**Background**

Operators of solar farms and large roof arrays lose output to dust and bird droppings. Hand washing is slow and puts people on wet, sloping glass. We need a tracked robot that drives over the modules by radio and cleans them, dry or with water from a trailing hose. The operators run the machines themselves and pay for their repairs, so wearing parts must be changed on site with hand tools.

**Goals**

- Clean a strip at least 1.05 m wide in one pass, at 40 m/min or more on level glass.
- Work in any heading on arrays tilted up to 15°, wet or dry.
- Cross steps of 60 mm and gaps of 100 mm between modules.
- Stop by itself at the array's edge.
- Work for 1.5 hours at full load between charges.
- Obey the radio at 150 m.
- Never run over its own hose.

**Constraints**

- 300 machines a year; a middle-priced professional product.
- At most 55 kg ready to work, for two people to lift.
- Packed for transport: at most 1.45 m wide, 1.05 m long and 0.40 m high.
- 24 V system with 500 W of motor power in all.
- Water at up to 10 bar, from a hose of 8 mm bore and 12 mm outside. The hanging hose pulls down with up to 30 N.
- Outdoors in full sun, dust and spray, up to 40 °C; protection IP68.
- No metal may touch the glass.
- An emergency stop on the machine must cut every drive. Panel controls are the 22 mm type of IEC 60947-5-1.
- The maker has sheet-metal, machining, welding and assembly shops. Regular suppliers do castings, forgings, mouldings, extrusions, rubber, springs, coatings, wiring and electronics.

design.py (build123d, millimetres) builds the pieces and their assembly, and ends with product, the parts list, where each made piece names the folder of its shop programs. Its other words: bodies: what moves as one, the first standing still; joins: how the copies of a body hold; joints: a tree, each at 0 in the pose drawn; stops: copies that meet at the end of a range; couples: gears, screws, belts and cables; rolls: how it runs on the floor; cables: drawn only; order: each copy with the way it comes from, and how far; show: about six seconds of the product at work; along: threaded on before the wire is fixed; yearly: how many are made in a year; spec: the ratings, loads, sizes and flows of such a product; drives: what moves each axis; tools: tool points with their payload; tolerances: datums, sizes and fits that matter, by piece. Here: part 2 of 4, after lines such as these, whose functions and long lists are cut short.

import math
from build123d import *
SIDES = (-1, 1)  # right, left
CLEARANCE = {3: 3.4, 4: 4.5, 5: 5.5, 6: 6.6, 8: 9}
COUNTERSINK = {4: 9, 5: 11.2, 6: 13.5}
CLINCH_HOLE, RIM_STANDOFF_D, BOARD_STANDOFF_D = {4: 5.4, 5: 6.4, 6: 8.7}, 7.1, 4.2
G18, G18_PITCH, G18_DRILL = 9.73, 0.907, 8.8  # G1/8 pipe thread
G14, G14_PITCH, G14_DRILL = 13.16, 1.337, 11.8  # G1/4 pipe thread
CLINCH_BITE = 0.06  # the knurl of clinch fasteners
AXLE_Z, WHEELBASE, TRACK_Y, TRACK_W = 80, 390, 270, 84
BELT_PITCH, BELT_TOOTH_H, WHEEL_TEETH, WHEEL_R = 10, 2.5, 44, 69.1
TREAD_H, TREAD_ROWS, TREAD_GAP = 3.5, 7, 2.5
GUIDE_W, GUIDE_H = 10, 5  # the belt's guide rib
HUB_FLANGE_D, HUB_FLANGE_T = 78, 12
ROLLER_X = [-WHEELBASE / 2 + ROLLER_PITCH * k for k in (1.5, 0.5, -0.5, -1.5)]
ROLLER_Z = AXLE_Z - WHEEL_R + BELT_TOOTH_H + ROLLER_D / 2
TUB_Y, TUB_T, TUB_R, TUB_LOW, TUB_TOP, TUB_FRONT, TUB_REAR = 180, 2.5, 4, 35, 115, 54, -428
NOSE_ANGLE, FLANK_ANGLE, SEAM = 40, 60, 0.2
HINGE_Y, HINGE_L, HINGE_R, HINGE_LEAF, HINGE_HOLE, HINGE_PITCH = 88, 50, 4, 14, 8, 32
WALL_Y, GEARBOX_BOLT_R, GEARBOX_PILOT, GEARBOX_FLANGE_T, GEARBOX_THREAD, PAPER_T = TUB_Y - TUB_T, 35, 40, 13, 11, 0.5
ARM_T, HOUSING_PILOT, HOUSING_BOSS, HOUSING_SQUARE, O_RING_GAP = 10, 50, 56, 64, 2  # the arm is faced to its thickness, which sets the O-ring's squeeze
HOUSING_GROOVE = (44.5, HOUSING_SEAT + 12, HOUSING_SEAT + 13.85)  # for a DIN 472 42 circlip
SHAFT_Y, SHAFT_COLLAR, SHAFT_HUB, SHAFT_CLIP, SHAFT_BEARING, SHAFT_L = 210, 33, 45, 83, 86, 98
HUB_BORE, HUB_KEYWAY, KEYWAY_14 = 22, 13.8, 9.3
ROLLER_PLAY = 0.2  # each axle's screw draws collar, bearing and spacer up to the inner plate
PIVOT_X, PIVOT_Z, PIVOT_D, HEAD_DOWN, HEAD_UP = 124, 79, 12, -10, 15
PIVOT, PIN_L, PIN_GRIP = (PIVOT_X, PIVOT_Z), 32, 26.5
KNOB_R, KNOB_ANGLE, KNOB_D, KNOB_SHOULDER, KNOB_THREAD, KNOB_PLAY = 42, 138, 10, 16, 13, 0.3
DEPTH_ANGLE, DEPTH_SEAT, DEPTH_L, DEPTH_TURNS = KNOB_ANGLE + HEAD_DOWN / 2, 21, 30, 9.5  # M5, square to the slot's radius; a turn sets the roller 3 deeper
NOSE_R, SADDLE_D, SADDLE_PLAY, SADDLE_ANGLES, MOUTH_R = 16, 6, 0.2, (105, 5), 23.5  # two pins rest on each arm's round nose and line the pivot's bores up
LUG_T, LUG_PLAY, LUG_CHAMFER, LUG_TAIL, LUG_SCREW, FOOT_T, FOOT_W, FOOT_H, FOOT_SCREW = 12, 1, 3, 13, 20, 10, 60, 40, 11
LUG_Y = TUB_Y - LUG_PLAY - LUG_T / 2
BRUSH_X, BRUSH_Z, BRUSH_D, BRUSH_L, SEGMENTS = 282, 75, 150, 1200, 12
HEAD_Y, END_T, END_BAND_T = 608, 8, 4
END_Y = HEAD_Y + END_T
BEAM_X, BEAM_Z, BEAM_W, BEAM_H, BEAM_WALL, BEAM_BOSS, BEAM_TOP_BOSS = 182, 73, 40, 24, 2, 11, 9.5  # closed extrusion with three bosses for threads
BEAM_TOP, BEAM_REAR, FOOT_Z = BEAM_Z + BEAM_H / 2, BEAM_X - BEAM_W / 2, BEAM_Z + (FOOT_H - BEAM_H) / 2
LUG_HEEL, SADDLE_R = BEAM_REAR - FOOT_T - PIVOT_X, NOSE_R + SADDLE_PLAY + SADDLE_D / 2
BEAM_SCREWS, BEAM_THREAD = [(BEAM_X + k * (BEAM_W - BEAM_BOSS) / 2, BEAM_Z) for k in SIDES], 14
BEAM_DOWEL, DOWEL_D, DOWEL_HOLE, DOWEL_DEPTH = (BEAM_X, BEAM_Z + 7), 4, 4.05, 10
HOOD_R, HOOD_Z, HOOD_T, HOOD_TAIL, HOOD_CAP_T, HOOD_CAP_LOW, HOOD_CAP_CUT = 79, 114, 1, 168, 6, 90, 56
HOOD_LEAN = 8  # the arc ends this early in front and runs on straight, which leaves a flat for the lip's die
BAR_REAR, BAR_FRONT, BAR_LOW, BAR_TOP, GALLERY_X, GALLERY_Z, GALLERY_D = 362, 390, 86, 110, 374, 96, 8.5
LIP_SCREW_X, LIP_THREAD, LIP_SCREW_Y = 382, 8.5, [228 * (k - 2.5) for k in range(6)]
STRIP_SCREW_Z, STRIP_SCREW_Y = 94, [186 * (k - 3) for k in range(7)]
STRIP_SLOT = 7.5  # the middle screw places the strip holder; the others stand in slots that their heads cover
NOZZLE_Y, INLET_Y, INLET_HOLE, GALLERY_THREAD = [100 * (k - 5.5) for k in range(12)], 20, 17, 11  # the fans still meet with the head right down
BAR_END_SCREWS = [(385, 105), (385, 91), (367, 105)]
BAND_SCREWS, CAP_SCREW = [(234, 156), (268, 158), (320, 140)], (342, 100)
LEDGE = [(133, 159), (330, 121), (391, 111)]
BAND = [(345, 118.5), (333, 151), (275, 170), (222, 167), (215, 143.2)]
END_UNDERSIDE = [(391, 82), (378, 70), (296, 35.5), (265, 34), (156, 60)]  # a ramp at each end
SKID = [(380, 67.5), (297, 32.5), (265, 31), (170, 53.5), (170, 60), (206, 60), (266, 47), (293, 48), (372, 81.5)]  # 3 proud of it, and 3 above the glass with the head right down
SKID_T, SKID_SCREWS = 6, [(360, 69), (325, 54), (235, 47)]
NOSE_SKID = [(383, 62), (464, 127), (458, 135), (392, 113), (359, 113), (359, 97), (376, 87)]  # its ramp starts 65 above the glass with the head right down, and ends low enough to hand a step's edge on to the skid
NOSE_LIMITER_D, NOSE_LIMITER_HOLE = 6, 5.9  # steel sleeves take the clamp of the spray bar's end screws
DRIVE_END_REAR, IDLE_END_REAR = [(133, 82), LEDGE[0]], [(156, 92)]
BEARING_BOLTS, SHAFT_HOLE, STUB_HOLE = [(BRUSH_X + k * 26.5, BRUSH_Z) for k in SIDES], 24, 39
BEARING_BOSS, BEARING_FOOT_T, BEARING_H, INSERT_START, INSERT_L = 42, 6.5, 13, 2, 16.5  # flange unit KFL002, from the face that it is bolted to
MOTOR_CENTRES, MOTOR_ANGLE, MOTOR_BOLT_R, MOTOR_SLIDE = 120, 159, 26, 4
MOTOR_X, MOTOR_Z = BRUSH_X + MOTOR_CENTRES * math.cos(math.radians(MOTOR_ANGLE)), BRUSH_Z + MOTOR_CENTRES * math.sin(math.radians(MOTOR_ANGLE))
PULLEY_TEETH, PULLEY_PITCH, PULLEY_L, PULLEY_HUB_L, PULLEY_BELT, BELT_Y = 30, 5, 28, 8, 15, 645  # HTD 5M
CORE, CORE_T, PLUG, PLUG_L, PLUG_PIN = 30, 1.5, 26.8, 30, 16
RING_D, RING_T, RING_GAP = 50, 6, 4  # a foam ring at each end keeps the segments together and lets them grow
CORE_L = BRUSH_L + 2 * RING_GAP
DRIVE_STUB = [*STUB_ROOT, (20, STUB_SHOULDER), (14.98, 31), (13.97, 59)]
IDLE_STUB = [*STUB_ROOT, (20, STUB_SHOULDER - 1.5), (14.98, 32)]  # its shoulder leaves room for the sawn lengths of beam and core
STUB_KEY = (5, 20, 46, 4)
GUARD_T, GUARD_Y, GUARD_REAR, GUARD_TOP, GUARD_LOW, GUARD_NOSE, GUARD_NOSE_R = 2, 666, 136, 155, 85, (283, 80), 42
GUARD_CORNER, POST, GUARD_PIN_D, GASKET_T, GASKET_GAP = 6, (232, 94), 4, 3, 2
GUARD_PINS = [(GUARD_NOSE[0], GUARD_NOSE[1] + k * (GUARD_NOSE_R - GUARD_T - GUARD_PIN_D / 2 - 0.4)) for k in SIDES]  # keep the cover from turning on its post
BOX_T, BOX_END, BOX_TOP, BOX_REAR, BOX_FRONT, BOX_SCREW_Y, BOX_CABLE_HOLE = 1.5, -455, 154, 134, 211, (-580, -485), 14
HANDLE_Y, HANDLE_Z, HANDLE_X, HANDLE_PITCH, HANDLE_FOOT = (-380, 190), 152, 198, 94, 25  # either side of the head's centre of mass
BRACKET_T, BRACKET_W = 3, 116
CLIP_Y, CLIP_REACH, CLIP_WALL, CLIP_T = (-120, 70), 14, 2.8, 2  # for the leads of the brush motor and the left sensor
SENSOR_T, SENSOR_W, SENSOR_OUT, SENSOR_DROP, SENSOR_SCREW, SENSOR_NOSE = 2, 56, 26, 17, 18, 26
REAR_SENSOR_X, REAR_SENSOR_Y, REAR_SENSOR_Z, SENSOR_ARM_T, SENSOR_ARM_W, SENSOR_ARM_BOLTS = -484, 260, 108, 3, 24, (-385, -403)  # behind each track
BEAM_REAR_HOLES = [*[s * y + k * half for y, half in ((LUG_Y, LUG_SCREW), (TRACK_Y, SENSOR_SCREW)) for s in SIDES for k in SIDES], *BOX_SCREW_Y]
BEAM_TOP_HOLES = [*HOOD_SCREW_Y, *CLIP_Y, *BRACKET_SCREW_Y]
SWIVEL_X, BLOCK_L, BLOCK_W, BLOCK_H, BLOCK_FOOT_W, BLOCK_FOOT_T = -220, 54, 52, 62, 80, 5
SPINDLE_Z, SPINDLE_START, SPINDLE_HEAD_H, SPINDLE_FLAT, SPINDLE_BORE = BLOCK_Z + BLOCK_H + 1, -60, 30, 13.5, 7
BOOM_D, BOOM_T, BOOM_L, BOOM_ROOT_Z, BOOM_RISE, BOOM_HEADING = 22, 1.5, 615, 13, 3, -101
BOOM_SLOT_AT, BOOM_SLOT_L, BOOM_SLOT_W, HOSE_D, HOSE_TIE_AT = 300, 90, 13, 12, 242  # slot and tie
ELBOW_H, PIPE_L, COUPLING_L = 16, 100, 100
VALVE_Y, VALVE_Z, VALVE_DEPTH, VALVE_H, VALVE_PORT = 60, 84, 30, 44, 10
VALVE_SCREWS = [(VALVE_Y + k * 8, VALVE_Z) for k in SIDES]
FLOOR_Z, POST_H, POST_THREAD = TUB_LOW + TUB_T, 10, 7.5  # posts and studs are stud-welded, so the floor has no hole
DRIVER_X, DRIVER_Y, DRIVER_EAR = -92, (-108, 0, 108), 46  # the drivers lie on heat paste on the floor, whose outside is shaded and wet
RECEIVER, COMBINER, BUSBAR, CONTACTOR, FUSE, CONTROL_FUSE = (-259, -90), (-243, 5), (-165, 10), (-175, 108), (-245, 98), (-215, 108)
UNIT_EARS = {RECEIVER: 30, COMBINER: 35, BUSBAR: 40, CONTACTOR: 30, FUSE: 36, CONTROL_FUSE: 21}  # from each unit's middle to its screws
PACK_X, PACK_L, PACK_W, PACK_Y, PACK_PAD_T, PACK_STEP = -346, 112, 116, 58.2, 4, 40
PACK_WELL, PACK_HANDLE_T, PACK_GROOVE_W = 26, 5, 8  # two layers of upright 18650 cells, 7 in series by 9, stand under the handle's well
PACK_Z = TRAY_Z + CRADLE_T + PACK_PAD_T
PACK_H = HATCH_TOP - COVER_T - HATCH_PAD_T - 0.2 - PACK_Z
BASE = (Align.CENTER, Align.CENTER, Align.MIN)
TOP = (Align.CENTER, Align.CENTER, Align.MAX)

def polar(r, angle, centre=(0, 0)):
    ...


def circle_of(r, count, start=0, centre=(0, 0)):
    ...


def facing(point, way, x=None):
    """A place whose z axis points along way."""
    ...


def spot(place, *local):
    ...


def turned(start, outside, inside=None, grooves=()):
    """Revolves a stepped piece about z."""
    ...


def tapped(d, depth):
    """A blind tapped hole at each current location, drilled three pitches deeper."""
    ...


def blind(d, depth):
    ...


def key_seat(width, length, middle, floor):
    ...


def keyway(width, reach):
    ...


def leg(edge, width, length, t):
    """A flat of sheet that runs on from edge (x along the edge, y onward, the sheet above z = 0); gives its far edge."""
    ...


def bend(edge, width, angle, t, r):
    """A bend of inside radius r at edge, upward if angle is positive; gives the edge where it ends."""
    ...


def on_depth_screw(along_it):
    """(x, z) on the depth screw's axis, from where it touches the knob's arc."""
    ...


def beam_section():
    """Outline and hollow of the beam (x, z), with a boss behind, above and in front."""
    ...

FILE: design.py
def make_head_beam():
    outline, hollow = beam_section()
    with BuildPart() as beam:
        with BuildSketch(Plane.XZ):
            Polygon(*outline, align=None)
            Polygon(*hollow, align=None, mode=Mode.SUBTRACT)
        extrude(amount=HEAD_Y, both=True)
        with Locations(*[facing((x, s * HEAD_Y, z), (0, s, 0)) for s in SIDES for x, z in BEAM_SCREWS]):
            tapped(6, BEAM_THREAD)
        with Locations(*[facing((BEAM_DOWEL[0], s * HEAD_Y, BEAM_DOWEL[1]), (0, s, 0)) for s in SIDES]):
            blind(DOWEL_D, DOWEL_DEPTH)
        with Locations(*[facing((BEAM_REAR, y, BEAM_Z), (-1, 0, 0)) for y in BEAM_REAR_HOLES]):
            blind(6, BEAM_BOSS)
        with Locations(*[(BEAM_X, y, BEAM_TOP) for y in BEAM_TOP_HOLES]):
            blind(6, BEAM_TOP_BOSS)
    return beam.part


def lug_outline(front):
    """About the pivot, and run on to front, so that its chamfers run out at the heel."""
    (x, y), (low, high) = polar(KNOB_R, KNOB_ANGLE), (FOOT_Z - PIVOT_Z + k * FOOT_H / 2 for k in SIDES)
    with BuildSketch() as side:
        Polygon((front, low), (front, high), (18, high), (x + 9, y + LUG_TAIL), (x - LUG_TAIL, y + LUG_TAIL), (x - LUG_TAIL, y - LUG_TAIL), (-8, low), align=None)
        fillet(side.vertices().filter_by(lambda v: v.X < front - 1), 10)
    return side.sketch


def make_head_lug():  # its origin lies on the pivot
    with BuildPart() as lug:
        extrude(lug_outline(LUG_HEEL + 10), amount=LUG_T / 2, both=True)
        chamfer(lug.edges().filter_by(Plane.XY), LUG_CHAMFER)  # leads the head in between the arms
        split(bisect_by=Plane.YZ.offset(LUG_HEEL), keep=Keep.BOTTOM)
        Hole(PIVOT_D / 2)
        with Locations(polar(KNOB_R, KNOB_ANGLE)):
            Hole(4)
        with Locations(*[polar(SADDLE_R, angle) for angle in SADDLE_ANGLES]):
            Hole(SADDLE_D / 2)
        with Locations(*[facing((LUG_HEEL, FOOT_Z - PIVOT_Z + k * FOOT_SCREW, 0), (1, 0, 0)) for k in SIDES]):
            tapped(6, 12)
    return lug.part


def make_lug_foot():  # z = FOOT_T bears on the beam
    with BuildPart() as foot:
        Box(FOOT_W, FOOT_H, FOOT_T, align=BASE)
        with Locations(*[(k * LUG_SCREW, BEAM_Z - FOOT_Z, FOOT_T) for k in SIDES]):
            Hole(CLEARANCE[6] / 2)
        with Locations(*[(0, k * FOOT_SCREW, FOOT_T) for k in SIDES]):
            CounterSinkHole(CLEARANCE[6] / 2, COUNTERSINK[6] / 2, counter_sink_angle=90)
    return foot.part


def bar_section():
    """The spray bar's outline (x, z), with a bead line in front and a relief behind."""
    return [(BAR_REAR + 5, BAR_LOW), (BAR_FRONT, BAR_LOW), (BAR_FRONT, 101), (BAR_FRONT - 1, 101.5), (BAR_FRONT - 1, 103), (BAR_FRONT, 103.5), (BAR_FRONT, BAR_TOP), (BAR_REAR, BAR_TOP),
            (BAR_REAR, 101), (BAR_REAR + 5, 98.5)]


def make_spray_bar():
    with BuildPart() as bar:
        with BuildSketch(Plane.XZ):
            Polygon(*bar_section(), align=None)
            with Locations((GALLERY_X, GALLERY_Z)):
                Circle(GALLERY_D / 2, mode=Mode.SUBTRACT)
        extrude(amount=HEAD_Y, both=True)
        with Locations(*[facing((GALLERY_X, s * HEAD_Y, GALLERY_Z), (0, s, 0)) for s in SIDES]):
            CounterBoreHole(G18_DRILL / 2, G18 / 2, GALLERY_THREAD, GALLERY_THREAD + 3)  # R1/8 taper plugs close the gallery
        with Locations(*[facing((x, s * HEAD_Y, z), (0, s, 0)) for s in SIDES for x, z in BAR_END_SCREWS]):
            tapped(4, 12)
        with Locations(*[(LIP_SCREW_X, y, BAR_TOP) for y in LIP_SCREW_Y]):
            tapped(5, LIP_THREAD)
        with Locations(*[facing((BAR_FRONT, y, STRIP_SCREW_Z), (1, 0, 0)) for y in STRIP_SCREW_Y]):
            tapped(4, 7.5)
        with Locations((GALLERY_X, INLET_Y, BAR_TOP)):  # G1/8 inlet
            CounterBoreHole(G18_DRILL / 2, G18 / 2, 7.5, BAR_TOP - GALLERY_Z)
        with Locations(*[facing((GALLERY_X, y, BAR_LOW), (0, 0, -1)) for y in NOZZLE_Y]):  # G1/8 nozzle ports
            CounterBoreHole(G18_DRILL / 2, G18 / 2, 6.5, GALLERY_Z - BAR_LOW)
    return bar.part


def make_hood():
    t, width, lean = HOOD_T, 2 * HEAD_Y, math.radians(HOOD_LEAN)
    with BuildPart() as hood:
        edge = leg(Plane((HOOD_TAIL, 0, BEAM_TOP), x_dir=(0, -1, 0), z_dir=(0, 0, 1)), width, BRUSH_X - HOOD_R - t - HOOD_TAIL, t)
        edge = leg(bend(edge, width, 90, t, t), width, HOOD_Z - BEAM_TOP - 2 * t, t)
        edge = bend(edge, width, HOOD_LEAN - 180, t, HOOD_R - t)
        edge = leg(edge, width, (edge.origin.Z - BAR_TOP - 2 * t * (1 - math.sin(lean))) / math.cos(lean), t)
        edge = bend(edge, width, 90 - HOOD_LEAN, t, t)
        leg(edge, width, BAR_FRONT - edge.origin.X, t)
        with Locations(*[(BEAM_X, y, BEAM_TOP + t) for y in BEAM_TOP_HOLES]):
            blind(CLEARANCE[6], t)
        with Locations(*[(LIP_SCREW_X, y, BAR_TOP + t) for y in LIP_SCREW_Y]):
            blind(CLEARANCE[5], t)
        with Locations((GALLERY_X, INLET_Y, BAR_TOP + t)):
            blind(INLET_HOLE, t)
    return hood.part


def make_hood_cap():
    r = HOOD_R - HOOD_T - SEAM
    with BuildPart() as cap:
        with BuildSketch():
            with Locations((BRUSH_X, HOOD_Z)):
                Circle(r)
                Rectangle(2 * r, r, align=(Align.CENTER, Align.MAX))
            with Locations((BRUSH_X, HOOD_CAP_LOW)):
                Rectangle(4 * r, r, align=(Align.CENTER, Align.MAX), mode=Mode.SUBTRACT)
            with Locations((BRUSH_X, BRUSH_Z)):
                Circle(HOOD_CAP_CUT, mode=Mode.SUBTRACT)
            with Locations(*BAND_SCREWS, CAP_SCREW):
                Circle(2.5, mode=Mode.SUBTRACT)
        extrude(amount=HOOD_CAP_T)
    return cap.part


def ledge_cut():
    """What is milled off an end plate's outer face, down to the band that carries the hood."""
    return [*LEDGE, (LEDGE[-1][0], 200), (LEDGE[0][0], 200)]


def end_plate(rear, shaft_hole):
    """The features of both end plates; the outer face is z = END_T."""
    with BuildSketch() as side:
        Polygon(*[LEDGE[-1], *END_UNDERSIDE, *rear, *BAND[::-1]][::-1], align=None)
        fillet(side.vertices(), 5)
        with Locations((BRUSH_X, BRUSH_Z)):
            Circle(shaft_hole / 2, mode=Mode.SUBTRACT)
        for places, d in ((BEARING_BOLTS, 6), ([*BAND_SCREWS, CAP_SCREW], CLEARANCE[5]), (BAR_END_SCREWS, CLEARANCE[4]), (SKID_SCREWS, 4), ([BEAM_DOWEL], DOWEL_HOLE)):
            with Locations(*places):
                Circle(d / 2, mode=Mode.SUBTRACT)
    extrude(side.sketch, amount=END_T, dir=(0, 0, 1))
    with BuildSketch(Plane.XY.offset(END_BAND_T)) as step:
        Polygon(*ledge_cut(), align=None)
    extrude(step.sketch, amount=END_T, dir=(0, 0, 1), mode=Mode.SUBTRACT)
    with Locations(*[(x, z, END_T) for x, z in BEAM_SCREWS]):
        CounterSinkHole(CLEARANCE[6] / 2, COUNTERSINK[6] / 2, counter_sink_angle=90)


def make_drive_end_plate():
    with BuildPart() as plate:
        end_plate(DRIVE_END_REAR, SHAFT_HOLE)
        with BuildSketch():  # the motor slides along the belt to tension it
            with Locations((MOTOR_X, MOTOR_Z)):
                SlotCenterToCenter(MOTOR_SLIDE, 32.4, rotation=MOTOR_ANGLE)
            with Locations(*circle_of(MOTOR_BOLT_R, 4, MOTOR_ANGLE + 45, (MOTOR_X, MOTOR_Z))):
                SlotCenterToCenter(MOTOR_SLIDE, 5.8, rotation=MOTOR_ANGLE)
            with Locations(POST):
                Circle(3)
            with Locations(*GUARD_PINS):
                Circle(GUARD_PIN_D / 2)
        extrude(amount=END_T, mode=Mode.SUBTRACT)
    return plate.part


def make_idle_end_plate():
    with BuildPart() as plate:
        end_plate(IDLE_END_REAR, STUB_HOLE)
        mirror(about=Plane.XY, mode=Mode.REPLACE)
    return plate.part


def make_skid():  # meets a step or the glass before the end plate does
    with BuildPart() as skid:
        with BuildSketch() as side:
            Polygon(*SKID[::-1], align=None)
            fillet(side.vertices(), 3)
        extrude(amount=SKID_T)
        with Locations(*[facing((x, z, 0), (0, 0, -1)) for x, z in SKID_SCREWS]):
            CounterSinkHole(CLEARANCE[4] / 2, COUNTERSINK[4] / 2, counter_sink_angle=90)
    return skid.part


def make_nose_skid():  # meets a high step before the strip holder does; its holes are plain, so that it fits either end
    with BuildPart() as skid:
        with BuildSketch() as side:
            Polygon(*NOSE_SKID, align=None)
            fillet(side.vertices(), 3)
            with Locations(*BAR_END_SCREWS):
                Circle(NOSE_LIMITER_HOLE / 2, mode=Mode.SUBTRACT)
        extrude(amount=SKID_T)
    return skid.part


def make_roller_ring():
    with BuildPart() as ring:
        with BuildSketch():
            Circle(RING_D / 2)
            Rectangle(CORE, CORE, mode=Mode.SUBTRACT)
        extrude(amount=RING_T)
    return ring.part


def make_roller_core():
    with BuildPart() as core:
        with BuildSketch():
            Rectangle(CORE, CORE)
            Rectangle(CORE - 2 * CORE_T, CORE - 2 * CORE_T, mode=Mode.SUBTRACT)
        extrude(amount=CORE_L / 2, both=True)
        with Locations(facing((0, 0, CORE_L / 2 - PLUG_PIN), (1, 0, 0))):
            Hole(3)
    return core.part


def stub(rows):
    """A stub shaft with a square plug for the core; its collar holds the bristle segments and slings water off."""
    turned(-PLUG_L, rows)
    with BuildSketch() as flats:
        Rectangle(60, 60)
        Rectangle(PLUG, PLUG, mode=Mode.SUBTRACT)
    extrude(flats.sketch, amount=-PLUG_L, mode=Mode.SUBTRACT)


def make_drive_stub():
    with BuildPart() as shaft:
        stub(DRIVE_STUB)
        key_seat(*STUB_KEY)
        with Locations(facing((0, 0, -PLUG_PIN), (1, 0, 0))):
            Hole(3)
    return shaft.part


def make_idle_stub():  # two screws free its bearing, and both draw out through the end plate, so that the core swings down and worn segments slide off
    with BuildPart() as shaft:
        stub(IDLE_STUB)
    return shaft.part


def guard_slope(z, way):
    """Heading of the drive cover's top (way 1) or underside (-1), from its rear corner at height z to the nose."""
    dx, dz = GUARD_NOSE[0] - GUARD_REAR, GUARD_NOSE[1] - z
    return math.degrees(math.atan2(dz, dx) + way * math.asin(GUARD_NOSE_R / math.hypot(dx, dz)))


def guard_outline(grow=0):
    top, low = guard_slope(GUARD_TOP, 1), guard_slope(GUARD_LOW, -1)
    corners = [(GUARD_REAR - grow, z + way * grow * math.tan(math.radians(45 - way * slope / 2))) for z, way, slope in ((GUARD_TOP, 1, top), (GUARD_LOW, -1, low))]
    nose = [polar(GUARD_NOSE_R + grow, a, GUARD_NOSE) for a in (low - 90, 0, top + 90)]
    with BuildSketch() as side:
        with BuildLine():
            Polyline(nose[2], *corners, nose[0])
            ThreePointArc(*nose)
        make_face()
        fillet(side.vertices().group_by(Axis.X)[0], GUARD_CORNER + grow)
    return side.sketch


def make_drive_cover_face():
    with BuildPart() as face:
        with BuildSketch():
            add(guard_outline())
            with Locations(POST):
                Circle(CLEARANCE[6] / 2, mode=Mode.SUBTRACT)
        extrude(amount=GUARD_T)
    return face.part


def make_drive_cover_band():
    with BuildPart() as band:
        with BuildSketch():
            add(guard_outline())
            add(guard_outline(-GUARD_T), mode=Mode.SUBTRACT)
            with Locations((GUARD_REAR, (GUARD_TOP + GUARD_LOW) / 2)):
                Rectangle(4 * GUARD_T, 2 * SEAM, mode=Mode.SUBTRACT)  # the welded seam
        extrude(amount=GUARD_Y - END_Y - GASKET_GAP)
    return band.part


def make_drive_cover_gasket():
    with BuildPart() as gasket:
        with BuildSketch() as frame:
            add(guard_outline(1))
            add(guard_outline(-3.5), mode=Mode.SUBTRACT)
            with Locations(*GUARD_PINS):  # two eyes hang it on the cover's pins
                Circle(GUARD_PIN_D / 2 + 2.5)
                Circle(GUARD_PIN_D / 2 + 0.1, mode=Mode.SUBTRACT)
            fillet(frame.vertices().filter_by(lambda v: any(4 < math.dist((v.X, v.Y), pin) < 5 for pin in GUARD_PINS)), 2)
        extrude(amount=GASKET_T)
    return gasket.part


def make_motor_box():
    t = BOX_T
    width, middle = HEAD_Y + BOX_END - 2 * t, (BOX_END - 2 * t - HEAD_Y) / 2
    end_w, floor = BRUSH_X - HOOD_R - 1 - BOX_REAR - 2 * t, BEAM_TOP - 1
    with BuildPart() as box:
        edge = leg(Plane((BOX_FRONT, middle, BOX_TOP - t), x_dir=(0, 1, 0), z_dir=(0, 0, 1)), width, BOX_FRONT - BOX_REAR - 2 * t, t)
        edge = leg(bend(edge, width, -90, t, t), width, BOX_TOP - floor - 4 * t, t)
        edge = leg(bend(edge, width, -90, t, t), width, BEAM_REAR - BOX_REAR - 4 * t, t)
        leg(bend(edge, width, 90, t, t), width, floor - t - BEAM_Z + 10, t)
        edge = bend(Plane((BOX_REAR + 2 * t + end_w / 2 + 1, BOX_END - 2 * t, BOX_TOP - t)), end_w - 2, -90, t, t)
        leg(edge, end_w - 2, BOX_TOP - BEAM_TOP - 5 * t, t)
        with Locations(*[facing((BEAM_REAR, y, BEAM_Z), (1, 0, 0)) for y in BOX_SCREW_Y]):
            blind(CLEARANCE[6], t)
        with Locations(facing((MOTOR_X, BOX_END, MOTOR_Z), (0, 1, 0))):
            blind(BOX_CABLE_HOLE, t)
    return box.part


def make_handle_bracket():  # its origin lies between its two screws
    t, r, foot = BRACKET_T, 4, 14
    height = HANDLE_Z - BEAM_TOP - HOOD_T
    with BuildPart() as bracket:
        edge = leg(Plane((-foot, 0, 0), x_dir=(0, -1, 0), z_dir=(0, 0, 1)), BRACKET_W, foot + HANDLE_X - BEAM_X - r, t)
        leg(bend(edge, BRACKET_W, 90, t, r), BRACKET_W, height + 10 - t - r, t)
        fillet(bracket.edges().filter_by(Axis.X).group_by(Axis.Z)[-1], 8)
        with Locations(*[(0, k * HANDLE_FOOT, t) for k in SIDES]):
            blind(CLEARANCE[6], t)
        with Locations(*[facing((HANDLE_X - BEAM_X + t, k * HANDLE_PITCH / 2, height), (1, 0, 0)) for k in SIDES]):
            blind(CLEARANCE[6], t)
    return bracket.part


def make_sensor_bracket():  # its back lies on x = 0, between its two screws
    t = SENSOR_T
    with BuildPart() as bracket:
        edge = leg(Plane((-SENSOR_OUT - 16, 0, -SENSOR_DROP), x_dir=(0, -1, 0), z_dir=(0, 0, 1)), SENSOR_W, SENSOR_OUT + 16 - 2 * t, t)
        leg(bend(edge, SENSOR_W, 90, t, t), SENSOR_W, SENSOR_DROP + 10 - 2 * t, t)
        fillet(bracket.edges().filter_by(Axis.Z).group_by(Axis.X)[0], 14)
        with Locations((-SENSOR_OUT, 0, t - SENSOR_DROP)):
            blind(18.5, t)  # for an M18 sensor
        with Locations(*[facing((0, k * SENSOR_SCREW, 0), (1, 0, 0)) for k in SIDES]):
            blind(CLEARANCE[6], t)
    return bracket.part


# Bought parts

def hexagon(across, z0, z1, mode=Mode.ADD):
    with BuildSketch(Plane.XY.offset(z0)) as flats:
        RegularPolygon(across / 2, 6, major_radius=False)
    extrude(flats.sketch, amount=z1 - z0, mode=mode)


def rod(d, z0, z1, mode=Mode.ADD):
    with Locations((0, 0, (z0 + z1) / 2)):
        Cylinder(d / 2, z1 - z0, mode=mode)


def spun(*points):
    with BuildSketch(Plane.XZ) as half:
        Polygon(*points, align=None)
    revolve(half.sketch, Axis.Z)


def shank(d, length):
    return [(0, -length), (d / 2 - 0.5, -length), (d / 2, 0.5 - length)]


def make_button_screw(d, length):  # ISO 7380
    head, key = {4: (7.6, 2.5), 5: (9.5, 3), 6: (10.5, 4), 8: (14, 5)}[d]
    k = 0.55 * d
    with BuildPart() as screw:
        with BuildSketch(Plane.XZ):
            with BuildLine():
                Polyline((0.25 * head, k), (0, k), *shank(d, length), (d / 2, 0), (head / 2, 0), (head / 2, 0.15 * k))
                RadiusArc((head / 2, 0.15 * k), (0.25 * head, k), -0.6 * head)
            make_face()
        revolve(axis=Axis.Z)
        hexagon(key, 0.3 * k, k, Mode.SUBTRACT)
    return screw.part


def make_flange_screw(d, length):  # ISO 7380-2; the O-ring under a sealing one's flange is left out
    with BuildPart() as screw:
        add(make_button_screw(d, length))
        rod({4: 9.4, 5: 11.8, 6: 13.6, 8: 17.8}[d], 0, 0.15 * d)
    return screw.part


def make_dowel(d, length):  # ISO 2338
    c = d / 10
    with BuildPart() as pin:
        spun((0, 0), (d / 2 - c, 0), (d / 2, c), (d / 2, length - c), (d / 2 - c, length), (0, length))
    return pin.part


def make_cap_screw(d, length):  # ISO 4762
    head, key = {4: (7, 3), 5: (8.5, 4), 6: (10, 5)}[d]
    with BuildPart() as screw:
        spun(*shank(d, length), (d / 2, 0), (head / 2, 0), (head / 2, d - 0.4), (head / 2 - 0.4, d), (0, d))
        hexagon(key, d / 2, d, Mode.SUBTRACT)
    return screw.part


def make_hexagon_screw():  # ISO 4017 M5 x 16
    with BuildPart() as screw:
        spun(*shank(5, 16), (2.5, 0), (0, 0))
        hexagon(8, 0, 3.5)
    return screw.part


def make_taper_plug():  # DIN 906 R1/8; the taper of its thread is left out
    with BuildPart() as plug:
        spun(*shank(G18, 8), (G18 / 2, 0), (0, 0))
        hexagon(5, -4, 0, Mode.SUBTRACT)
    return plug.part


def make_countersunk_screw(d, length):  # ISO 10642
    with BuildPart() as screw:
        spun(*shank(d, length), (d / 2, -0.62 * d), (1.12 * d, 0), (0, 0))
        hexagon({4: 2.5, 5: 3, 6: 4}[d], -0.4 * d, 0, Mode.SUBTRACT)
    return screw.part


def make_set_screw(d, length):  # ISO 4026
    with BuildPart() as screw:
        spun(*shank(d, length), (d / 2, 0), (0, 0))
        hexagon(d / 2, -0.4 * length, 0, Mode.SUBTRACT)
    return screw.part


def make_board_screw():  # ISO 7045 M3 x 6
    with BuildPart() as screw:
        spun(*shank(3, 6), (1.5, 0), (2.8, 0), (2.8, 1.1), (1.6, 2.4), (0, 2.4))
        with Locations((0, 0, 2.4)):
            Box(2.8, 0.6, 2.4, mode=Mode.SUBTRACT)
            Box(0.6, 2.8, 2.4, mode=Mode.SUBTRACT)
    return screw.part


def make_nut(d, across, height):
    with BuildPart() as nut:
        hexagon(across, 0, height)
        Hole(d / 2)
    return nut.part


def make_ring(bore, outside, width):  # washers, limiters, standoffs and spring pins
    with BuildPart() as ring:
        rod(outside, 0, width)
        Hole(bore / 2)
    return ring.part


def make_clinch_nut(d):
    with BuildPart() as nut:
        rod(*{4: (7.9, 0, 2), 6: (11, 0, 4)}[d])
        rod(CLINCH_HOLE[d] + CLINCH_BITE, -0.9, 0)
        Hole(d / 2)
    return nut.part


BLIND_NUTS = {4: (7.9, 3.3, 5.2, 11.2, 7.1), 5: (8.7, 3.3, 6, 11.2, 7.1)}  # shoulder and its height, barrel and its length, depth of thread


def make_blind_nut(d):  # a clinch nut with a closed end, so that its screw lets no water in
    shoulder, height, barrel, length, depth = BLIND_NUTS[d]
    with BuildPart() as nut:
        rod(shoulder, 0, height)
        rod(barrel, height, length)
        rod(CLINCH_HOLE[d] + CLINCH_BITE, -0.9, 0)
        rod(d, -0.9, depth, Mode.SUBTRACT)
    return nut.part


def make_floor_standoff():  # ISO 13918 IT
    with BuildPart() as standoff:
        rod(8, 0, 1)
        rod(7.1, 1, POST_H)
        rod(4, POST_H - POST_THREAD, POST_H, Mode.SUBTRACT)
    return standoff.part


def make_weld_stud():  # ISO 13918 PT M4 x 10
    with BuildPart() as stud:
        spun((0, 0), (2.75, 0), (2.75, 1), (2, 1), (2, 9.5), (1.5, 10), (0, 10))
    return stud.part


def make_flange_nut():  # DIN 6923 M4
    with BuildPart() as nut:
        spun((0, 0), (5, 0), (5, 0.8), (3.5, 1.5), (0, 1.5))
        hexagon(7, 0, 4.6)
        Hole(2)
    return nut.part


def make_key(width, length):  # DIN 6885 A
    with BuildPart() as key:
        with BuildSketch(Plane.YZ):
            SlotOverall(length, width, rotation=90)
        extrude(amount=width)
    return key.part


BEARINGS = {6000: (10, 15.1, 26, 8), 6002: (15, 20.4, 32, 9), 6004: (20, 27, 42, 12)}  # bore, inner ring, outside, width


def make_inner_ring(size):
    bore, ring, _, width = BEARINGS[size]
    with BuildPart() as race:
        spun((bore / 2, 0.3), (bore / 2 + 0.3, 0), (ring / 2, 0), (ring / 2, width), (bore / 2 + 0.3, width), (bore / 2, width - 0.3))
    return race.part


def make_outer_ring(size):  # one solid with its balls and both seals
    _, ring, outside, width = BEARINGS[size]
    r, lip, seal = outside / 2, ring / 2 + 0.05, outside / 2 - 2.6
    with BuildPart() as race:
        spun((lip, 0.4), (seal, 0.4), (seal, 0), (r - 0.3, 0), (r, 0.3), (r, width - 0.3), (r - 0.3, width), (seal, width), (seal, width - 0.4), (lip, width - 0.4))
    return race.part


def make_shaft_seal():  # its sprung lip faces z = 0, the water's side
    with BuildPart() as seal:
        spun((12.5, 6.4), (14, 7), (20.5, 7), (21.1, 6.5), (21.1, 0), (19, 0), (19, 5), (15.5, 5), (15, 1), (13.5, 1), (12.5, 2.2), (13.6, 4.5))
    return seal.part


def make_o_ring(bore, cord):
    with BuildPart() as ring:
        Torus((bore + cord) / 2, cord / 2)
    return ring.part


def make_circlip(groove, back, lug, t):  # DIN 471
    r = groove / 2
    with BuildPart() as ring:
        with BuildSketch():
            with Locations((0, 0.2 * back)):
                Circle(r + 0.8 * back)
            with Locations((0, -0.6 * r)):
                Rectangle(10, 0.4 * r + lug, align=(Align.CENTER, Align.MAX))
            Circle(r, mode=Mode.SUBTRACT)
            Rectangle(3, 2 * r, align=(Align.CENTER, Align.MAX), mode=Mode.SUBTRACT)
            with Locations(*[(k * 3.3, 1.4 - r - lug) for k in SIDES]):
                Circle(0.8, mode=Mode.SUBTRACT)
        extrude(amount=t)
    return ring.part


def make_bore_circlip():  # DIN 472 42, sprung into its groove
    r, back, lug, gap = HOUSING_GROOVE[0] / 2, 4.1, 5.9, 7.1
    with BuildPart() as ring:
        with BuildSketch():
            Circle(r + back)
            with Locations((0, -0.2 * back)):
                Circle(r - 0.8 * back, mode=Mode.SUBTRACT)
            with Locations((0, -r)):
                Rectangle(gap + 10, 2 * lug)
            Circle(r, mode=Mode.INTERSECT)
            Rectangle(gap, 2 * r, align=(Align.CENTER, Align.MAX), mode=Mode.SUBTRACT)
            with Locations(*[(k * (gap / 2 + 2.5), lug - r - 2.2) for k in SIDES]):
                Circle(1.25, mode=Mode.SUBTRACT)
        extrude(amount=1.75)
    return ring.part


def make_flanged_bush(bore, length):
    with BuildPart() as bush:
        spun((bore / 2, 1), (bore / 2 + 4, 1), (bore / 2 + 4, 0), (bore / 2 + 1, 0), (bore / 2 + 1, 1.8 - length), (bore / 2 + 0.6, 1 - length), (bore / 2, 1 - length))
    return bush.part


def round_belt(centres, teeth, pitch, r, phase=0):
    """Places at each pitch round a belt on two equal wheels, r from their line of centres, y pointing out."""
    run = [Pos(pitch * (k + phase) - centres / 2, r) for k in range(round(centres / pitch))]
    wrap = [Pos(centres / 2, 0) * Rot(0, 0, -360 * (k + phase) / teeth) * Pos(0, r) for k in range(teeth // 2)]
    return [Rot(0, 0, half) * place for half in (0, 180) for place in run + wrap]

def make_track():
    row, block = (TRACK_W + TREAD_GAP) / TREAD_ROWS, (BELT_PITCH - TREAD_GAP) / 2
    tread = [(-block - 0.3, -TREAD_H), (-block, 0), (block, 0), (block + 0.3, -TREAD_H)]
    tooth = [(-2.65, 0.05), (-1.75, -BELT_TOOTH_H), (1.75, -BELT_TOOTH_H), (2.65, 0.05)]
    blocks, teeth = (round_belt(WHEELBASE, WHEEL_TEETH, BELT_PITCH, r) for r in (AXLE_Z, WHEEL_R))
    with BuildPart() as track:
        with BuildSketch():
            Polygon(*[spot(place, *p)[:2] for place in blocks for p in tread][::-1], align=None)
            Polygon(*[spot(place, *p)[:2] for place in teeth for p in tooth][::-1], align=None, mode=Mode.SUBTRACT)
        extrude(amount=TRACK_W / 2, both=True)
        with BuildSketch(*[Plane.XY.offset(k * row - TREAD_GAP - TRACK_W / 2) for k in range(1, TREAD_ROWS)]):
            SlotCenterToCenter(WHEELBASE, 2 * AXLE_Z + 10)
            SlotCenterToCenter(WHEELBASE, 2 * (AXLE_Z - TREAD_H + 0.5), mode=Mode.SUBTRACT)
        extrude(amount=TREAD_GAP, mode=Mode.SUBTRACT)
        with BuildSketch():
            SlotCenterToCenter(WHEELBASE, 2 * WHEEL_R + 2)
            SlotCenterToCenter(WHEELBASE, 2 * (WHEEL_R - GUIDE_H), mode=Mode.SUBTRACT)
        extrude(amount=GUIDE_W / 2, both=True)
    return track.part


def make_brush_belt():
    r = PULLEY_TEETH * PULLEY_PITCH / (2 * math.pi)
    with BuildPart() as belt:
        with BuildSketch():
            SlotCenterToCenter(MOTOR_CENTRES, 2 * (r + 1.17))
            SlotCenterToCenter(MOTOR_CENTRES, 2 * (r - 0.57), mode=Mode.SUBTRACT)
            with Locations(*round_belt(MOTOR_CENTRES, PULLEY_TEETH, PULLEY_PITCH, r - 1.1, 0.5)):
                Circle(1.4)
        extrude(amount=PULLEY_BELT / 2, both=True)
    return belt.part


def make_pulley():  # the hub's end lies on z = 0
    r = PULLEY_TEETH * PULLEY_PITCH / (2 * math.pi) - 0.57
    with BuildPart() as pulley:
        with BuildSketch(Plane.XY.offset(PULLEY_HUB_L)):
            Circle(r)
            with PolarLocations(r - 0.55, PULLEY_TEETH):
                Circle(1.6, mode=Mode.SUBTRACT)
        extrude(amount=PULLEY_L - PULLEY_HUB_L)
        rod(33, 0, PULLEY_HUB_L)
        rod(51, PULLEY_HUB_L, PULLEY_HUB_L + 1.5)
        rod(51, PULLEY_L - 1.5, PULLEY_L)
        Hole(7)
        keyway(5, KEYWAY_14)
        with Locations(facing((0, 17, PULLEY_HUB_L / 2), (0, 1, 0))):
            blind(5, 17)
    return pulley.part


def make_travel_gearbox():  # the face lies on z = 0, the shaft points along z
    with BuildPart() as gearbox:
        with BuildSketch():
            RectangleRounded(60, 60, 4)
        extrude(amount=-GEARBOX_FLANGE_T)
        with Locations(*circle_of(GEARBOX_BOLT_R, 4, 45)):
            blind(5, GEARBOX_THREAD)
        rod(60, -62, -GEARBOX_FLANGE_T)
        rod(GEARBOX_PILOT - 0.03, 0, 3)
        rod(14.05, -20, 3, Mode.SUBTRACT)
        rod(20.1, -20.05, -14.95, Mode.SUBTRACT)
    return gearbox.part


def motor_can(z0, z1):
    """A 60 mm brushless motor with ribbed sides."""
    with BuildSketch(Plane.XY.offset(z0 + 8)) as ribs:
        Circle(30)
        with PolarLocations(30, 12, 15):
            Rectangle(4, 4, mode=Mode.SUBTRACT)
    extrude(ribs.sketch, amount=z1 - z0 - 16)
    rod(60, z0, z0 + 8)
    rod(60, z1 - 8, z1)


def make_travel_motor():
    with BuildPart() as motor:
        motor_can(-128, -62)
        with Locations(facing((*polar(25, 135), -115), (-1, 1, 0))):
            Cylinder(6, 10, align=BASE)  # the lead's gland
    return motor.part


def make_travel_brake():
    with BuildPart() as brake:
        spun((0, -158), (26, -158), (28, -156), (28, -137), (26, -137), (26, -134), (28, -134), (28, -128), (0, -128))
    return brake.part


def make_gearbox_shaft(length, key):
    with BuildPart() as shaft:
        turned(-20, [(20, -15), (13.98, length)])
        key_seat(*key)
    return shaft.part


def make_brush_gearbox():
    with BuildPart() as gearbox:
        rod(60, -56, 0)
        rod(32, 0, 3)
        rod(14.05, -20, 3, Mode.SUBTRACT)
        rod(20.1, -20.05, -14.95, Mode.SUBTRACT)
        with Locations(*circle_of(MOTOR_BOLT_R, 4, 45)):
            blind(5, 12)
    return gearbox.part


def make_brush_motor():
    with BuildPart() as motor:
        motor_can(-136, -56)
        hexagon(17, -142, -136)
    return motor.part


def make_flange_bearing_housing():
    with BuildPart() as housing:
        with BuildSketch():
            Circle(BEARING_BOSS / 2)
            with Locations(*[(x - BRUSH_X, 0) for x, _ in BEARING_BOLTS]):
                Circle(7)
            make_hull()
        extrude(amount=BEARING_FOOT_T)
        rod(BEARING_BOSS, 0, BEARING_H)
        Hole(11.05)
        rod(30, 0, INSERT_START + 0.5, Mode.SUBTRACT)
        with Locations(*[(x - BRUSH_X, 0) for x, _ in BEARING_BOLTS]):
            Hole(3.5)
    return housing.part


def make_flange_bearing_insert():
    with BuildPart() as ring:
        turned(0, [(22, INSERT_L)], [(15, INSERT_L)])
        with Locations(facing((0, 11, 14), (0, 1, 0))):
            blind(4, 11)
    return ring.part


def make_bristle_segment():  # each tuft of filaments is one block
    length, rings, tufts = BRUSH_L / SEGMENTS, 5, 18
    with BuildPart() as segment:
        with BuildSketch():
            Circle(26)
            Rectangle(CORE + 0.2, CORE + 0.2, mode=Mode.SUBTRACT)
        extrude(amount=length)
        with BuildSketch(*[Plane.XY.offset(k * length / rings + 1).rotated((0, 0, 360 * k / (rings * tufts))) for k in range(rings)]):
            with PolarLocations(0, tufts):
                Polygon((25, -2.5), (BRUSH_D / 2 - 0.7, -9), (BRUSH_D / 2 - 0.7, 9), (25, 2.5), align=None)
        extrude(amount=length / rings - 2)
    return segment.part


def make_strip_holder():
    with BuildPart() as holder:
        with BuildSketch(Plane.XZ):
            with Locations((BAR_FRONT, BAR_LOW)):
                Polygon((0, 14), (0, 0), (-7, 0), (-7, -10.5), (-4.5, -10.5), (-4.5, -9), (-5.5, -9), (-5.5, -2), (0.5, -2), (0.5, -9), (-0.5, -9), (-0.5, -10.5), (2, -10.5), (2, 14), align=None)
        extrude(amount=HEAD_Y - SEAM, both=True)
        with BuildSketch(Plane.YZ.offset(BAR_FRONT)):
            with Locations((0, STRIP_SCREW_Z)):
                Circle(CLEARANCE[4] / 2)
            with Locations(*[(y, STRIP_SCREW_Z) for y in STRIP_SCREW_Y if y]):
                SlotOverall(STRIP_SLOT, CLEARANCE[4])
        extrude(amount=2, mode=Mode.SUBTRACT)
    return holder.part


def make_strip_bristles():  # each tuft of filaments is one block
    tufts = 152
    with BuildPart() as strip:
        with BuildSketch(Plane.XZ):
            with Locations((BAR_FRONT - 2.5, BAR_LOW - 5.5)):
                Rectangle(5.9, 7)
        extrude(amount=HEAD_Y - SEAM, both=True)
        with BuildSketch(*[Plane.XZ.offset(8 * k + 1.5 - HEAD_Y) for k in range(tufts)]):
            with Locations((BAR_FRONT, 0)):
                Polygon((-4.4, BAR_LOW - 9), (-4.4, 74), (-15, 1), (-5, 1), (-0.6, 74), (-0.6, BAR_LOW - 9), align=None)
        extrude(amount=5.5)
    return strip.part


def make_handle():  # its feet lie on z = 0
    with BuildPart() as handle:
        with BuildSketch(Plane.XZ) as side:
            Rectangle(HANDLE_PITCH + 18, 40, align=(Align.CENTER, Align.MIN))
            fillet(side.vertices().group_by(Axis.Y)[-1], 16)
            RectangleRounded(HANDLE_PITCH - 18, 52, 7, mode=Mode.SUBTRACT)
        extrude(amount=9, both=True)
        fillet(handle.edges().filter_by(lambda e: abs(e.center().Y) > 8 and e.center().Z > 1), 4)
        with Locations(*[facing((k * HANDLE_PITCH / 2, 0, 0), (0, 0, -1)) for k in SIDES]):
            blind(6, 12)
    return handle.part


def make_hinge_leaf(fixed):  # the axis is y; the fixed leaf lies along x, the other stands along z
    r, way = HINGE_R - 0.2, (0, 0, 1) if fixed else (1, 0, 0)
    with BuildPart() as leaf:
        with Locations((HINGE_LEAF / 2, 0, -HINGE_R / 2) if fixed else (-HINGE_R / 2, 0, HINGE_LEAF / 2)):
            Box(*((HINGE_LEAF, HINGE_L, HINGE_R) if fixed else (HINGE_R, HINGE_L, HINGE_LEAF)))
        Cylinder(r, HINGE_L, rotation=(90, 0, 0))
        with Locations(*([(0, 0, 0)] if fixed else [(0, k * 20, 0) for k in SIDES])):
            Cylinder(HINGE_R + 0.1, 20.2, rotation=(90, 0, 0), mode=Mode.SUBTRACT)
        Cylinder(1.5 if fixed else 1.53, HINGE_L, rotation=(90, 0, 0), mode=Mode.ADD if fixed else Mode.SUBTRACT)
        with Locations(*[facing((HINGE_HOLE * fixed, k * HINGE_PITCH / 2, HINGE_HOLE * (not fixed)), way) for k in SIDES]):
            CounterBoreHole(CLEARANCE[4] / 2, 4, 2.4, HINGE_R)
    return leaf.part


def make_star_knob():  # on an ISO 7379 shoulder screw, whose shoulder ends on z = 0
    with BuildPart() as knob:
        spun(*shank(8, KNOB_THREAD), (4, 0), (KNOB_D / 2, 0), (KNOB_D / 2, KNOB_SHOULDER), (0, KNOB_SHOULDER))
        with BuildSketch(Plane.XY.offset(KNOB_SHOULDER)) as star:
            Circle(16)
            with PolarLocations(17.9, 7):
                Circle(4.8, mode=Mode.SUBTRACT)
            fillet(star.vertices(), 1.9)
        extrude(amount=12)
    return knob.part


def make_clevis_pin():  # ISO 2341 B
    with BuildPart() as pin:
        spun((0, -PIN_L), (4.8, -PIN_L), (5.975, 2 - PIN_L), (5.975, 0), (10, 0), (10, 3), (9, 4), (0, 4))
        with Locations(facing((0, 0, -PIN_GRIP), (1, 0, 0))):
            Hole(1.6)
    return pin.part


def make_r_clip():  # DIN 11024, on a pin along z
    wire, grip, loop, turn, y = 2.5, 7.3, 6, 5, 8
    x = math.sqrt((grip + turn) ** 2 - y ** 2)
    back = -x - math.sqrt((turn + loop) ** 2 - (y - loop) ** 2)
    f, g, tip = loop / (loop + turn), grip / (grip + turn), 18
    with BuildPart() as clip:
        with BuildLine() as path:
            Line((tip, 0), (back, 0))
            a = TangentArc((back, 0), (back + f * (-x - back), loop + f * (y - loop)), tangent=(-1, 0))
            b = TangentArc(a @ 1, (-g * x, g * y), tangent=a % 1)
            c = TangentArc(b @ 1, (g * x, g * y), tangent=b % 1)
            TangentArc(c @ 1, (x + 0.77 * turn, y - 0.64 * turn), tangent=c % 1)
        with BuildSketch(Plane((tip, 0, 0), z_dir=(-1, 0, 0))):
            Circle(wire / 2)
        sweep(path=path.line)
    return clip.part


def make_cover_post():
    with BuildPart() as post:
        hexagon(10, 0, GUARD_Y - END_Y)
        rod(6, -7.5, 0)
        rod(6, GUARD_Y - END_Y - 14, GUARD_Y - END_Y, Mode.SUBTRACT)
    return post.part


def make_grommet():  # the wall lies between z = 0 and BOX_T
    with BuildPart() as grommet:
        r = BOX_CABLE_HOLE / 2
        spun((4.2, -2), (r + 2, -2), (r + 2, 0), (r, 0), (r, BOX_T), (r + 2, BOX_T), (r + 2, BOX_T + 2), (4.2, BOX_T + 2))
    return grommet.part


def make_p_clip(d):  # its screw stands on the origin, and the lead runs along y; band and rubber lining are one solid
    r = d / 2 + CLIP_WALL
    with BuildPart() as clip:
        with BuildSketch(Plane.XZ):
            with Locations((-CLIP_REACH, 0)):
                Rectangle(CLIP_REACH + 7.5, CLIP_T, align=Align.MIN)
            with Locations((-CLIP_REACH, r + 0.1)):
                Circle(r)
                Circle(d / 2, mode=Mode.SUBTRACT)
        extrude(amount=7.5, both=True)
        fillet(clip.edges().filter_by(Axis.Z).group_by(Axis.X)[-1], 6)
        Hole(3.2)
    return clip.part


def make_hose_tie():  # drawn tight round the boom, whose axis is z, and the hose that lies on it along +y
    hose, lean = (0, (BOOM_D + HOSE_D) / 2), math.degrees(math.asin((BOOM_D - HOSE_D) / (BOOM_D + HOSE_D)))

    def bundle(grow):
        low, high = ([polar(d / 2 + grow, a, centre) for a in (lean, crown, 180 - lean)] for d, centre, crown in ((BOOM_D, (0, 0), -90), (HOSE_D, hose, 90)))
        with BuildSketch() as loop:
            with BuildLine():
                ThreePointArc(*low)
                ThreePointArc(*high)
                Line(low[0], high[0])
                Line(low[2], high[2])
            make_face()
        return loop.sketch

    with BuildPart() as tie:
        with BuildSketch():
            add(bundle(1.3))
            with Locations((0, -BOOM_D / 2 - 0.5)):
                Rectangle(8, 5.6, align=(Align.CENTER, Align.MAX))
            add(bundle(0), mode=Mode.SUBTRACT)
        extrude(amount=2.4, both=True)
    return tie.part


def make_tube_fitting():
    with BuildPart() as fitting:
        rod(G18, -6, 0)
        hexagon(14, 0, 5)
        spun((0, 5), (6.9, 5), (6.9, 18.5), (5, 18.5), (5, 20), (6.5, 20), (6.5, 21), (0, 21))
        Hole(3)
        rod(8.1, 3, 21, Mode.SUBTRACT)
    return fitting.part


def make_tube_elbow():  # the tube leaves along x, 14 above the seat
    with BuildPart() as elbow:
        rod(G18, -6, 0)
        hexagon(14, 0, 5)
        rod(12, 5, 14)
        with Locations(facing((-7, 0, 14), (1, 0, 0))):
            Cylinder(6.9, 29, align=BASE)
        with Locations(facing((22, 0, 14), (1, 0, 0))):
            CounterBoreHole(3, 4.05, 16, 24)
        rod(5.5, -6, 14, Mode.SUBTRACT)
    return elbow.part


def make_nozzle():
    with BuildPart() as nozzle:
        rod(G18, -5, 0)
        hexagon(11, 0, 5)
        rod(9, 5, 11)
        rod(5, -5, 7, Mode.SUBTRACT)
        Hole(0.35)
        with Locations((0, 0, 11)):
            Box(1.2, 12, 4, mode=Mode.SUBTRACT)
    return nozzle.part


def make_swivel_elbow():
    with BuildPart() as elbow:
        rod(G14, -9, 0)
        hexagon(17, 0, 6)
        with Locations((2, 0, ELBOW_H)):
            Box(24, 18, 20)
        fillet(elbow.edges().filter_by(Axis.X).group_by(Axis.Z)[-1], 7)
        with Locations(facing((14, 0, ELBOW_H), (1, 0, 0))):
            CounterBoreHole(4, G14 / 2, 10, 17)
        rod(7.5, -9, ELBOW_H, Mode.SUBTRACT)
    return elbow.part


def make_pipe_nipple():
    with BuildPart() as pipe:
        rod(G14, 0, PIPE_L)
        rod(13.5, 10, PIPE_L - 10)
        hexagon(15, 12, 20)
        hexagon(15, PIPE_L - 20, PIPE_L - 12)
        Hole(4.25)
    return pipe.part


def make_hose_coupling():
    with BuildPart() as coupling:
        spun((G14 / 2, 0), (9, 0), (10, 2), (10, 30), (9, 31), (9, 34), (10.5, 35), (10.5, 62), (9, 63), (9, 66), (10, 67), (10, 90), (8, COUPLING_L),
             (HOSE_D / 2, COUPLING_L), (HOSE_D / 2, 70), (4, 70), (4, 10), (G14 / 2, 10))
    return coupling.part


def make_boom_bush():  # the tube's end lies on z = 0
    r, bore = BOOM_D / 2 - BOOM_T, HOSE_D / 2 + 0.2
    ribs = [point for z in (-14, -10, -6) for point in ((r - 0.5, z), (r + 0.3, z + 2), (r + 0.3, z + 3), (r - 0.5, z + 3))]
    with BuildPart() as bush:
        spun((bore, -14), *ribs, (r - 0.5, 0), (BOOM_D / 2, 0), (BOOM_D / 2, 3), (10, 4), (8, 4), (bore, 1))
    return bush.part


def make_valve_body():  # its back lies on x = 0
    with BuildPart() as valve:
        with Locations((VALVE_DEPTH / 2, 0, 0)):
            Box(VALVE_DEPTH, 26, VALVE_H)
        fillet(valve.edges().filter_by(Axis.Z).group_by(Axis.X)[-1], 9)
        with Locations(facing((VALVE_DEPTH / 2 + 1, 13, 0), (0, 1, 0))):
            Cylinder(5, 40, align=BASE)  # the plunger's tube
        with Locations(*[facing((VALVE_PORT, 0, k * VALVE_H / 2), (0, 0, k)) for k in SIDES]):
            CounterBoreHole(2.5, G18 / 2, 8, VALVE_H / 2)
        with Locations(*[facing((0, y - VALVE_Y, 0), (-1, 0, 0)) for y, _ in VALVE_SCREWS]):
            blind(4, 9)
    return valve.part


def make_valve_coil():
    with BuildPart() as coil:
        with Locations((VALVE_DEPTH / 2 + 1, 35, 0)):
            Box(VALVE_DEPTH, 44, 36)
        fillet(coil.edges().filter_by(Axis.Y), 6)
        with Locations((VALVE_DEPTH / 2 + 1, 71, 0)):
            Box(22, 28, 24)
        with Locations(facing((VALVE_DEPTH / 2 + 1, 13, 0), (0, -1, 0))):
            blind(10, 40)
    return coil.part


def make_panel_socket(thread, flange, nose, length):  # the panel's face is z = 0
    with BuildPart() as outlet:
        rod(thread, -13, 0)
        rod(flange, 0, 3)
        rod(nose, 3, 3 + length)
        rod(nose - 3, 4, 3 + length, Mode.SUBTRACT)
    return outlet.part


def make_cable_plug(nose, grip, d, length):  # it screws over the socket's nose
    r = d / 2
    with BuildPart() as plug:
        spun((nose / 2, 0), (r, 0), (r, 14), (r - 2, 15), (r - 2, 0.65 * length), (r - 1, 0.66 * length), (r - 1, 0.8 * length), (r - 4, length), (0, length), (0, grip), (nose / 2, grip))
    return plug.part


def make_gland():
    with BuildPart() as gland:
        hexagon(15, 0, 3.5)
        spun((0, -8), (6, -8), (6, 5.5), (8.3, 5.5), (8.3, 17), (6, 22), (0, 22))
        Hole(2.25)
    return gland.part


def make_vent():
    with BuildPart() as vent:
        rod(12, -10, 0)
        hexagon(17, 0, 3)
        spun((0, 3), (8, 3), (8, 6), (6, 7.5), (0, 7.5))
    return vent.part


def make_aerial():
    with BuildPart() as aerial:
        rod(12, -10, 0)
        spun((0, 0), (10, 0), (10, 5), (6, 10), (4.5, 40), (3, 43), (0, 43))
    return aerial.part


def make_alarm():
    with BuildPart() as alarm:
        rod(22, -14, 0)
        rod(19, -42, -14)
        spun((0, 0), (14.5, 0), (14.5, 4), (13, 5), (13, 11), (9, 14), (0, 14))
    return alarm.part


def make_stop_button():
    with BuildPart() as button:
        rod(22, -12, 0)
        spun((0, 0), (15, 0), (15, 10), (10, 12), (10, 20), (20, 20), (20, 27), (14, 32), (0, 33))
    return button.part


def make_switch_knob():
    with BuildPart() as knob:
        rod(22, -12, 0)
        spun((0, 0), (22, 0), (22, 5), (17, 9), (0, 9))
        with BuildSketch(Plane.XY.offset(9)):
            SlotOverall(31, 9)
        extrude(amount=15)
    return knob.part


def make_contact_block(width, height, depth):  # its collar screws on behind the panel
    with BuildPart() as block:
        rod(29, 0, 10)
        with Locations((0, 0, 10)):
            Box(width, height, depth - 10, align=BASE)
        rod(22, 0, 10, Mode.SUBTRACT)
    return block.part


def tray_unit(length, width, height, half, hole=CLEARANCE[4]):
    """A case with two screw ears, half to each side along y."""
    Box(length, width, height, align=BASE)
    with BuildSketch() as ears:
        RectangleRounded(min(length, 24), 2 * half + 10, 3)
        with Locations((0, -half), (0, half)):
            Circle(hole / 2, mode=Mode.SUBTRACT)
    extrude(ears.sketch, amount=3)


def make_motor_driver():
    with BuildPart() as driver:
        tray_unit(62, 78, 28, DRIVER_EAR, 6)
        with Locations(*[(0, 9 * k, 28) for k in range(-3, 4)]):
            Box(32, 5, 12, mode=Mode.SUBTRACT)  # cooling fins between the two terminal strips
    return driver.part


def make_receiver():
    with BuildPart() as receiver:
        tray_unit(24, 48, 14, UNIT_EARS[RECEIVER])
    return receiver.part


def make_pack_combiner():
    with BuildPart() as module:
        tray_unit(50, 58, 22, UNIT_EARS[COMBINER])
    return module.part


def make_busbar():
    with BuildPart() as block:
        tray_unit(36, 68, 24, UNIT_EARS[BUSBAR])
        with Locations((0, 0, 24)):
            Box(4, 68, 20, mode=Mode.SUBTRACT)
    return block.part


def make_contactor():
    with BuildPart() as contactor:
        tray_unit(46, 46, 12, UNIT_EARS[CONTACTOR])
        rod(44, 12, 52)
        with Locations((-11, 0, 52), (11, 0, 52)):
            Cylinder(4, 8, align=BASE)
    return contactor.part


def make_fuse_holder():
    with BuildPart() as holder:
        tray_unit(26, 60, 24, UNIT_EARS[FUSE])
    return holder.part


def make_control_fuse():
    with BuildPart() as holder:
        tray_unit(16, 30, 20, UNIT_EARS[CONTROL_FUSE])
    return holder.part


def make_battery_pack():
    with BuildPart() as pack:
        with BuildSketch():
            RectangleRounded(PACK_L, PACK_W, 6)
        extrude(amount=PACK_H)
        fillet(pack.edges().group_by(Axis.Z)[0], 3)
        with Locations((PACK_L / 2, 0, PACK_H)):
            Box(56, 60, 2 * PACK_STEP, mode=Mode.SUBTRACT)  # the bay for its plug
            Box(18, PACK_GROOVE_W, 2 * PACK_H, mode=Mode.SUBTRACT)  # the lead lies in this groove while the pack is lifted past it
        with Locations((PACK_L / 2 - 16, 0, PACK_H - PACK_STEP)):
            Box(9, 20, 16, mode=Mode.SUBTRACT)
        with Locations((-8, 0, PACK_H)):
            Box(62, 90, PACK_WELL, align=TOP, mode=Mode.SUBTRACT)
            Box(14, 90, PACK_HANDLE_T, align=TOP)  # its handle bridges a well, so that four fingers pass under it
    return pack.part


def make_pack_plug():
    with BuildPart() as plug:
        Box(9.06, 20.06, 8, align=TOP)  # its sprung contacts grip in the socket
        with Locations((3, 0, 0)):
            Box(18, 22, 18, align=BASE)
    return plug.part


def make_edge_sensor():
    with BuildPart() as sensor:
        spun((0, 1), (7, 1), (7, 0), (9, 0), (9, 42), (7, 42), (7, 47), (4, 50), (0, 50))
    return sensor.part


# Where things stand

UP, DOWN, AHEAD, BACK, LEFT, RIGHT = (0, 0, 1), (0, 0, -1), (1, 0, 0), (-1, 0, 0), (0, 1, 0), (0, -1, 0)
FLIP = Rot(0, 180, 0)


def across(x, y, z, side, turn=0):
    """A place y to that side, with its z axis pointing outboard and its x axis turned up from forward by turn."""
    return facing((x, side * y, z), (0, side, 0), (polar(1, turn)[0], 0, polar(1, turn)[1]))


def upright(y, t=0, side=-1):
    """A plate drawn in side view, whose inboard face lies y to that side."""
    return facing((0, side * y + t * (side > 0), 0), RIGHT, AHEAD)


def on_front(place, depth=0):
    return facing((TUB_FRONT - depth, *place), AHEAD, LEFT)


def on_rear(place, depth=0):
    return facing((TUB_REAR + depth, *place), BACK, LEFT)


def along(place, z):
    return place * Pos(0, 0, z)


WHEELS = [across(x, TRACK_Y, AXLE_Z, s) for s in SIDES for x in (0, -WHEELBASE)]
HALVES = [along(wheel * turn, HUB_FLANGE_T / 2) for wheel in WHEELS for turn in (Location(), FLIP)]
ROLLERS = [across(x, TRACK_Y - ROLLER_PLAY, ROLLER_Z, s) for s in SIDES for x in ROLLER_X]
HOUSINGS = [across(0, WALL_Y, AXLE_Z, s) for s in SIDES]
GEARBOXES = [along(place, -PAPER_T) for place in HOUSINGS]
GEARBOX_BOLTS = circle_of(GEARBOX_BOLT_R, 4, 45, (0, AXLE_Z))
GEARMOTORS = [GEARBOXES[0], GEARBOXES[1] * Rot(0, 0, 90)]
SHAFTS = [across(0, SHAFT_Y, AXLE_Z, s) for s in SIDES]
TRAVEL_KEY, MOTOR_KEY = (5, 20, 18, 4), (5, 16, 28, 4)
SWIVEL = Pos(SWIVEL_X, 0, SPINDLE_Z) * Rot(0, 0, BOOM_HEADING)
BOOM = SWIVEL * Pos(SPINDLE_FLAT, 0, BOOM_ROOT_Z) * Rot(0, -BOOM_RISE, 0)
PIPE = SWIVEL * facing((5, 0, SPINDLE_HEAD_H + ELBOW_H), AHEAD, UP)
STUBS = [across(BRUSH_X, CORE_L / 2, BRUSH_Z, s, MOTOR_ANGLE) for s in SIDES]
BRUSH_BEARINGS = [across(BRUSH_X, END_Y, BRUSH_Z, s) for s in SIDES]
INSERTS = [along(place, INSERT_START) for place in BRUSH_BEARINGS]
MOTOR = across(MOTOR_X, HEAD_Y, MOTOR_Z, -1, MOTOR_ANGLE)
PULLEYS = [across(BRUSH_X, BELT_Y + 18, BRUSH_Z, -1, MOTOR_ANGLE) * Rot(180, 0, 0), along(MOTOR, BELT_Y - 18 - HEAD_Y)]
PINS = [across(PIVOT_X, LUG_Y - LUG_T / 2, PIVOT_Z, s, -90) * Rot(180, 0, 0) for s in SIDES]
DEPTH_WAY = (polar(1, DEPTH_ANGLE - 90)[0], 0, polar(1, DEPTH_ANGLE - 90)[1])
DEPTH_SCREWS = [facing((x, s * (TUB_Y + ARM_T / 2), z), DEPTH_WAY, LEFT) * Rot(0, 0, 90) for s in SIDES for x, z in [on_depth_screw(0)]]
DEPTH_TIP = KNOB_D / 2 - KNOB_R * math.sin(math.radians(KNOB_ANGLE - DEPTH_ANGLE))
SKIDS = [facing((0, y, 0), RIGHT, AHEAD) for y in (SKID_T - HEAD_Y, END_Y + SKID_T)]  # on the left face of each end plate
SENSOR_BRACKETS = [*[Pos(BEAM_REAR, s * TRACK_Y, BEAM_Z) * Rot(180, 0, 0) for s in SIDES], *[Pos(REAR_SENSOR_X, s * REAR_SENSOR_Y, REAR_SENSOR_Z) for s in SIDES]]
SENSORS = [Pos(spot(place, -SENSOR_OUT, 0, SENSOR_T / 2 - SENSOR_DROP)) for place in SENSOR_BRACKETS]  # in the middle of each shelf
CLIPS = [Pos(BEAM_X, y, BEAM_TOP + HOOD_T) for y in CLIP_Y]
VALVE = Pos(TUB_FRONT, VALVE_Y, VALVE_Z)
VALVE_ELBOWS = [VALVE * facing((VALVE_PORT, 0, k * VALVE_H / 2), (0, 0, k), RIGHT) for k in SIDES]
PACK_PLUGS = [Pos(PACK_X + PACK_L / 2 - 16, s * PACK_Y, PACK_Z + PACK_H - PACK_STEP) for s in SIDES]

if __name__ == "__main__":
    button = {(d, length): make_button_screw(d, length) for d, lengths in ((4, (6, 8, 25)), (5, (8, 10, 14)), (6, (10, 12, 14, 20)), (8, (20,))) for length in lengths}
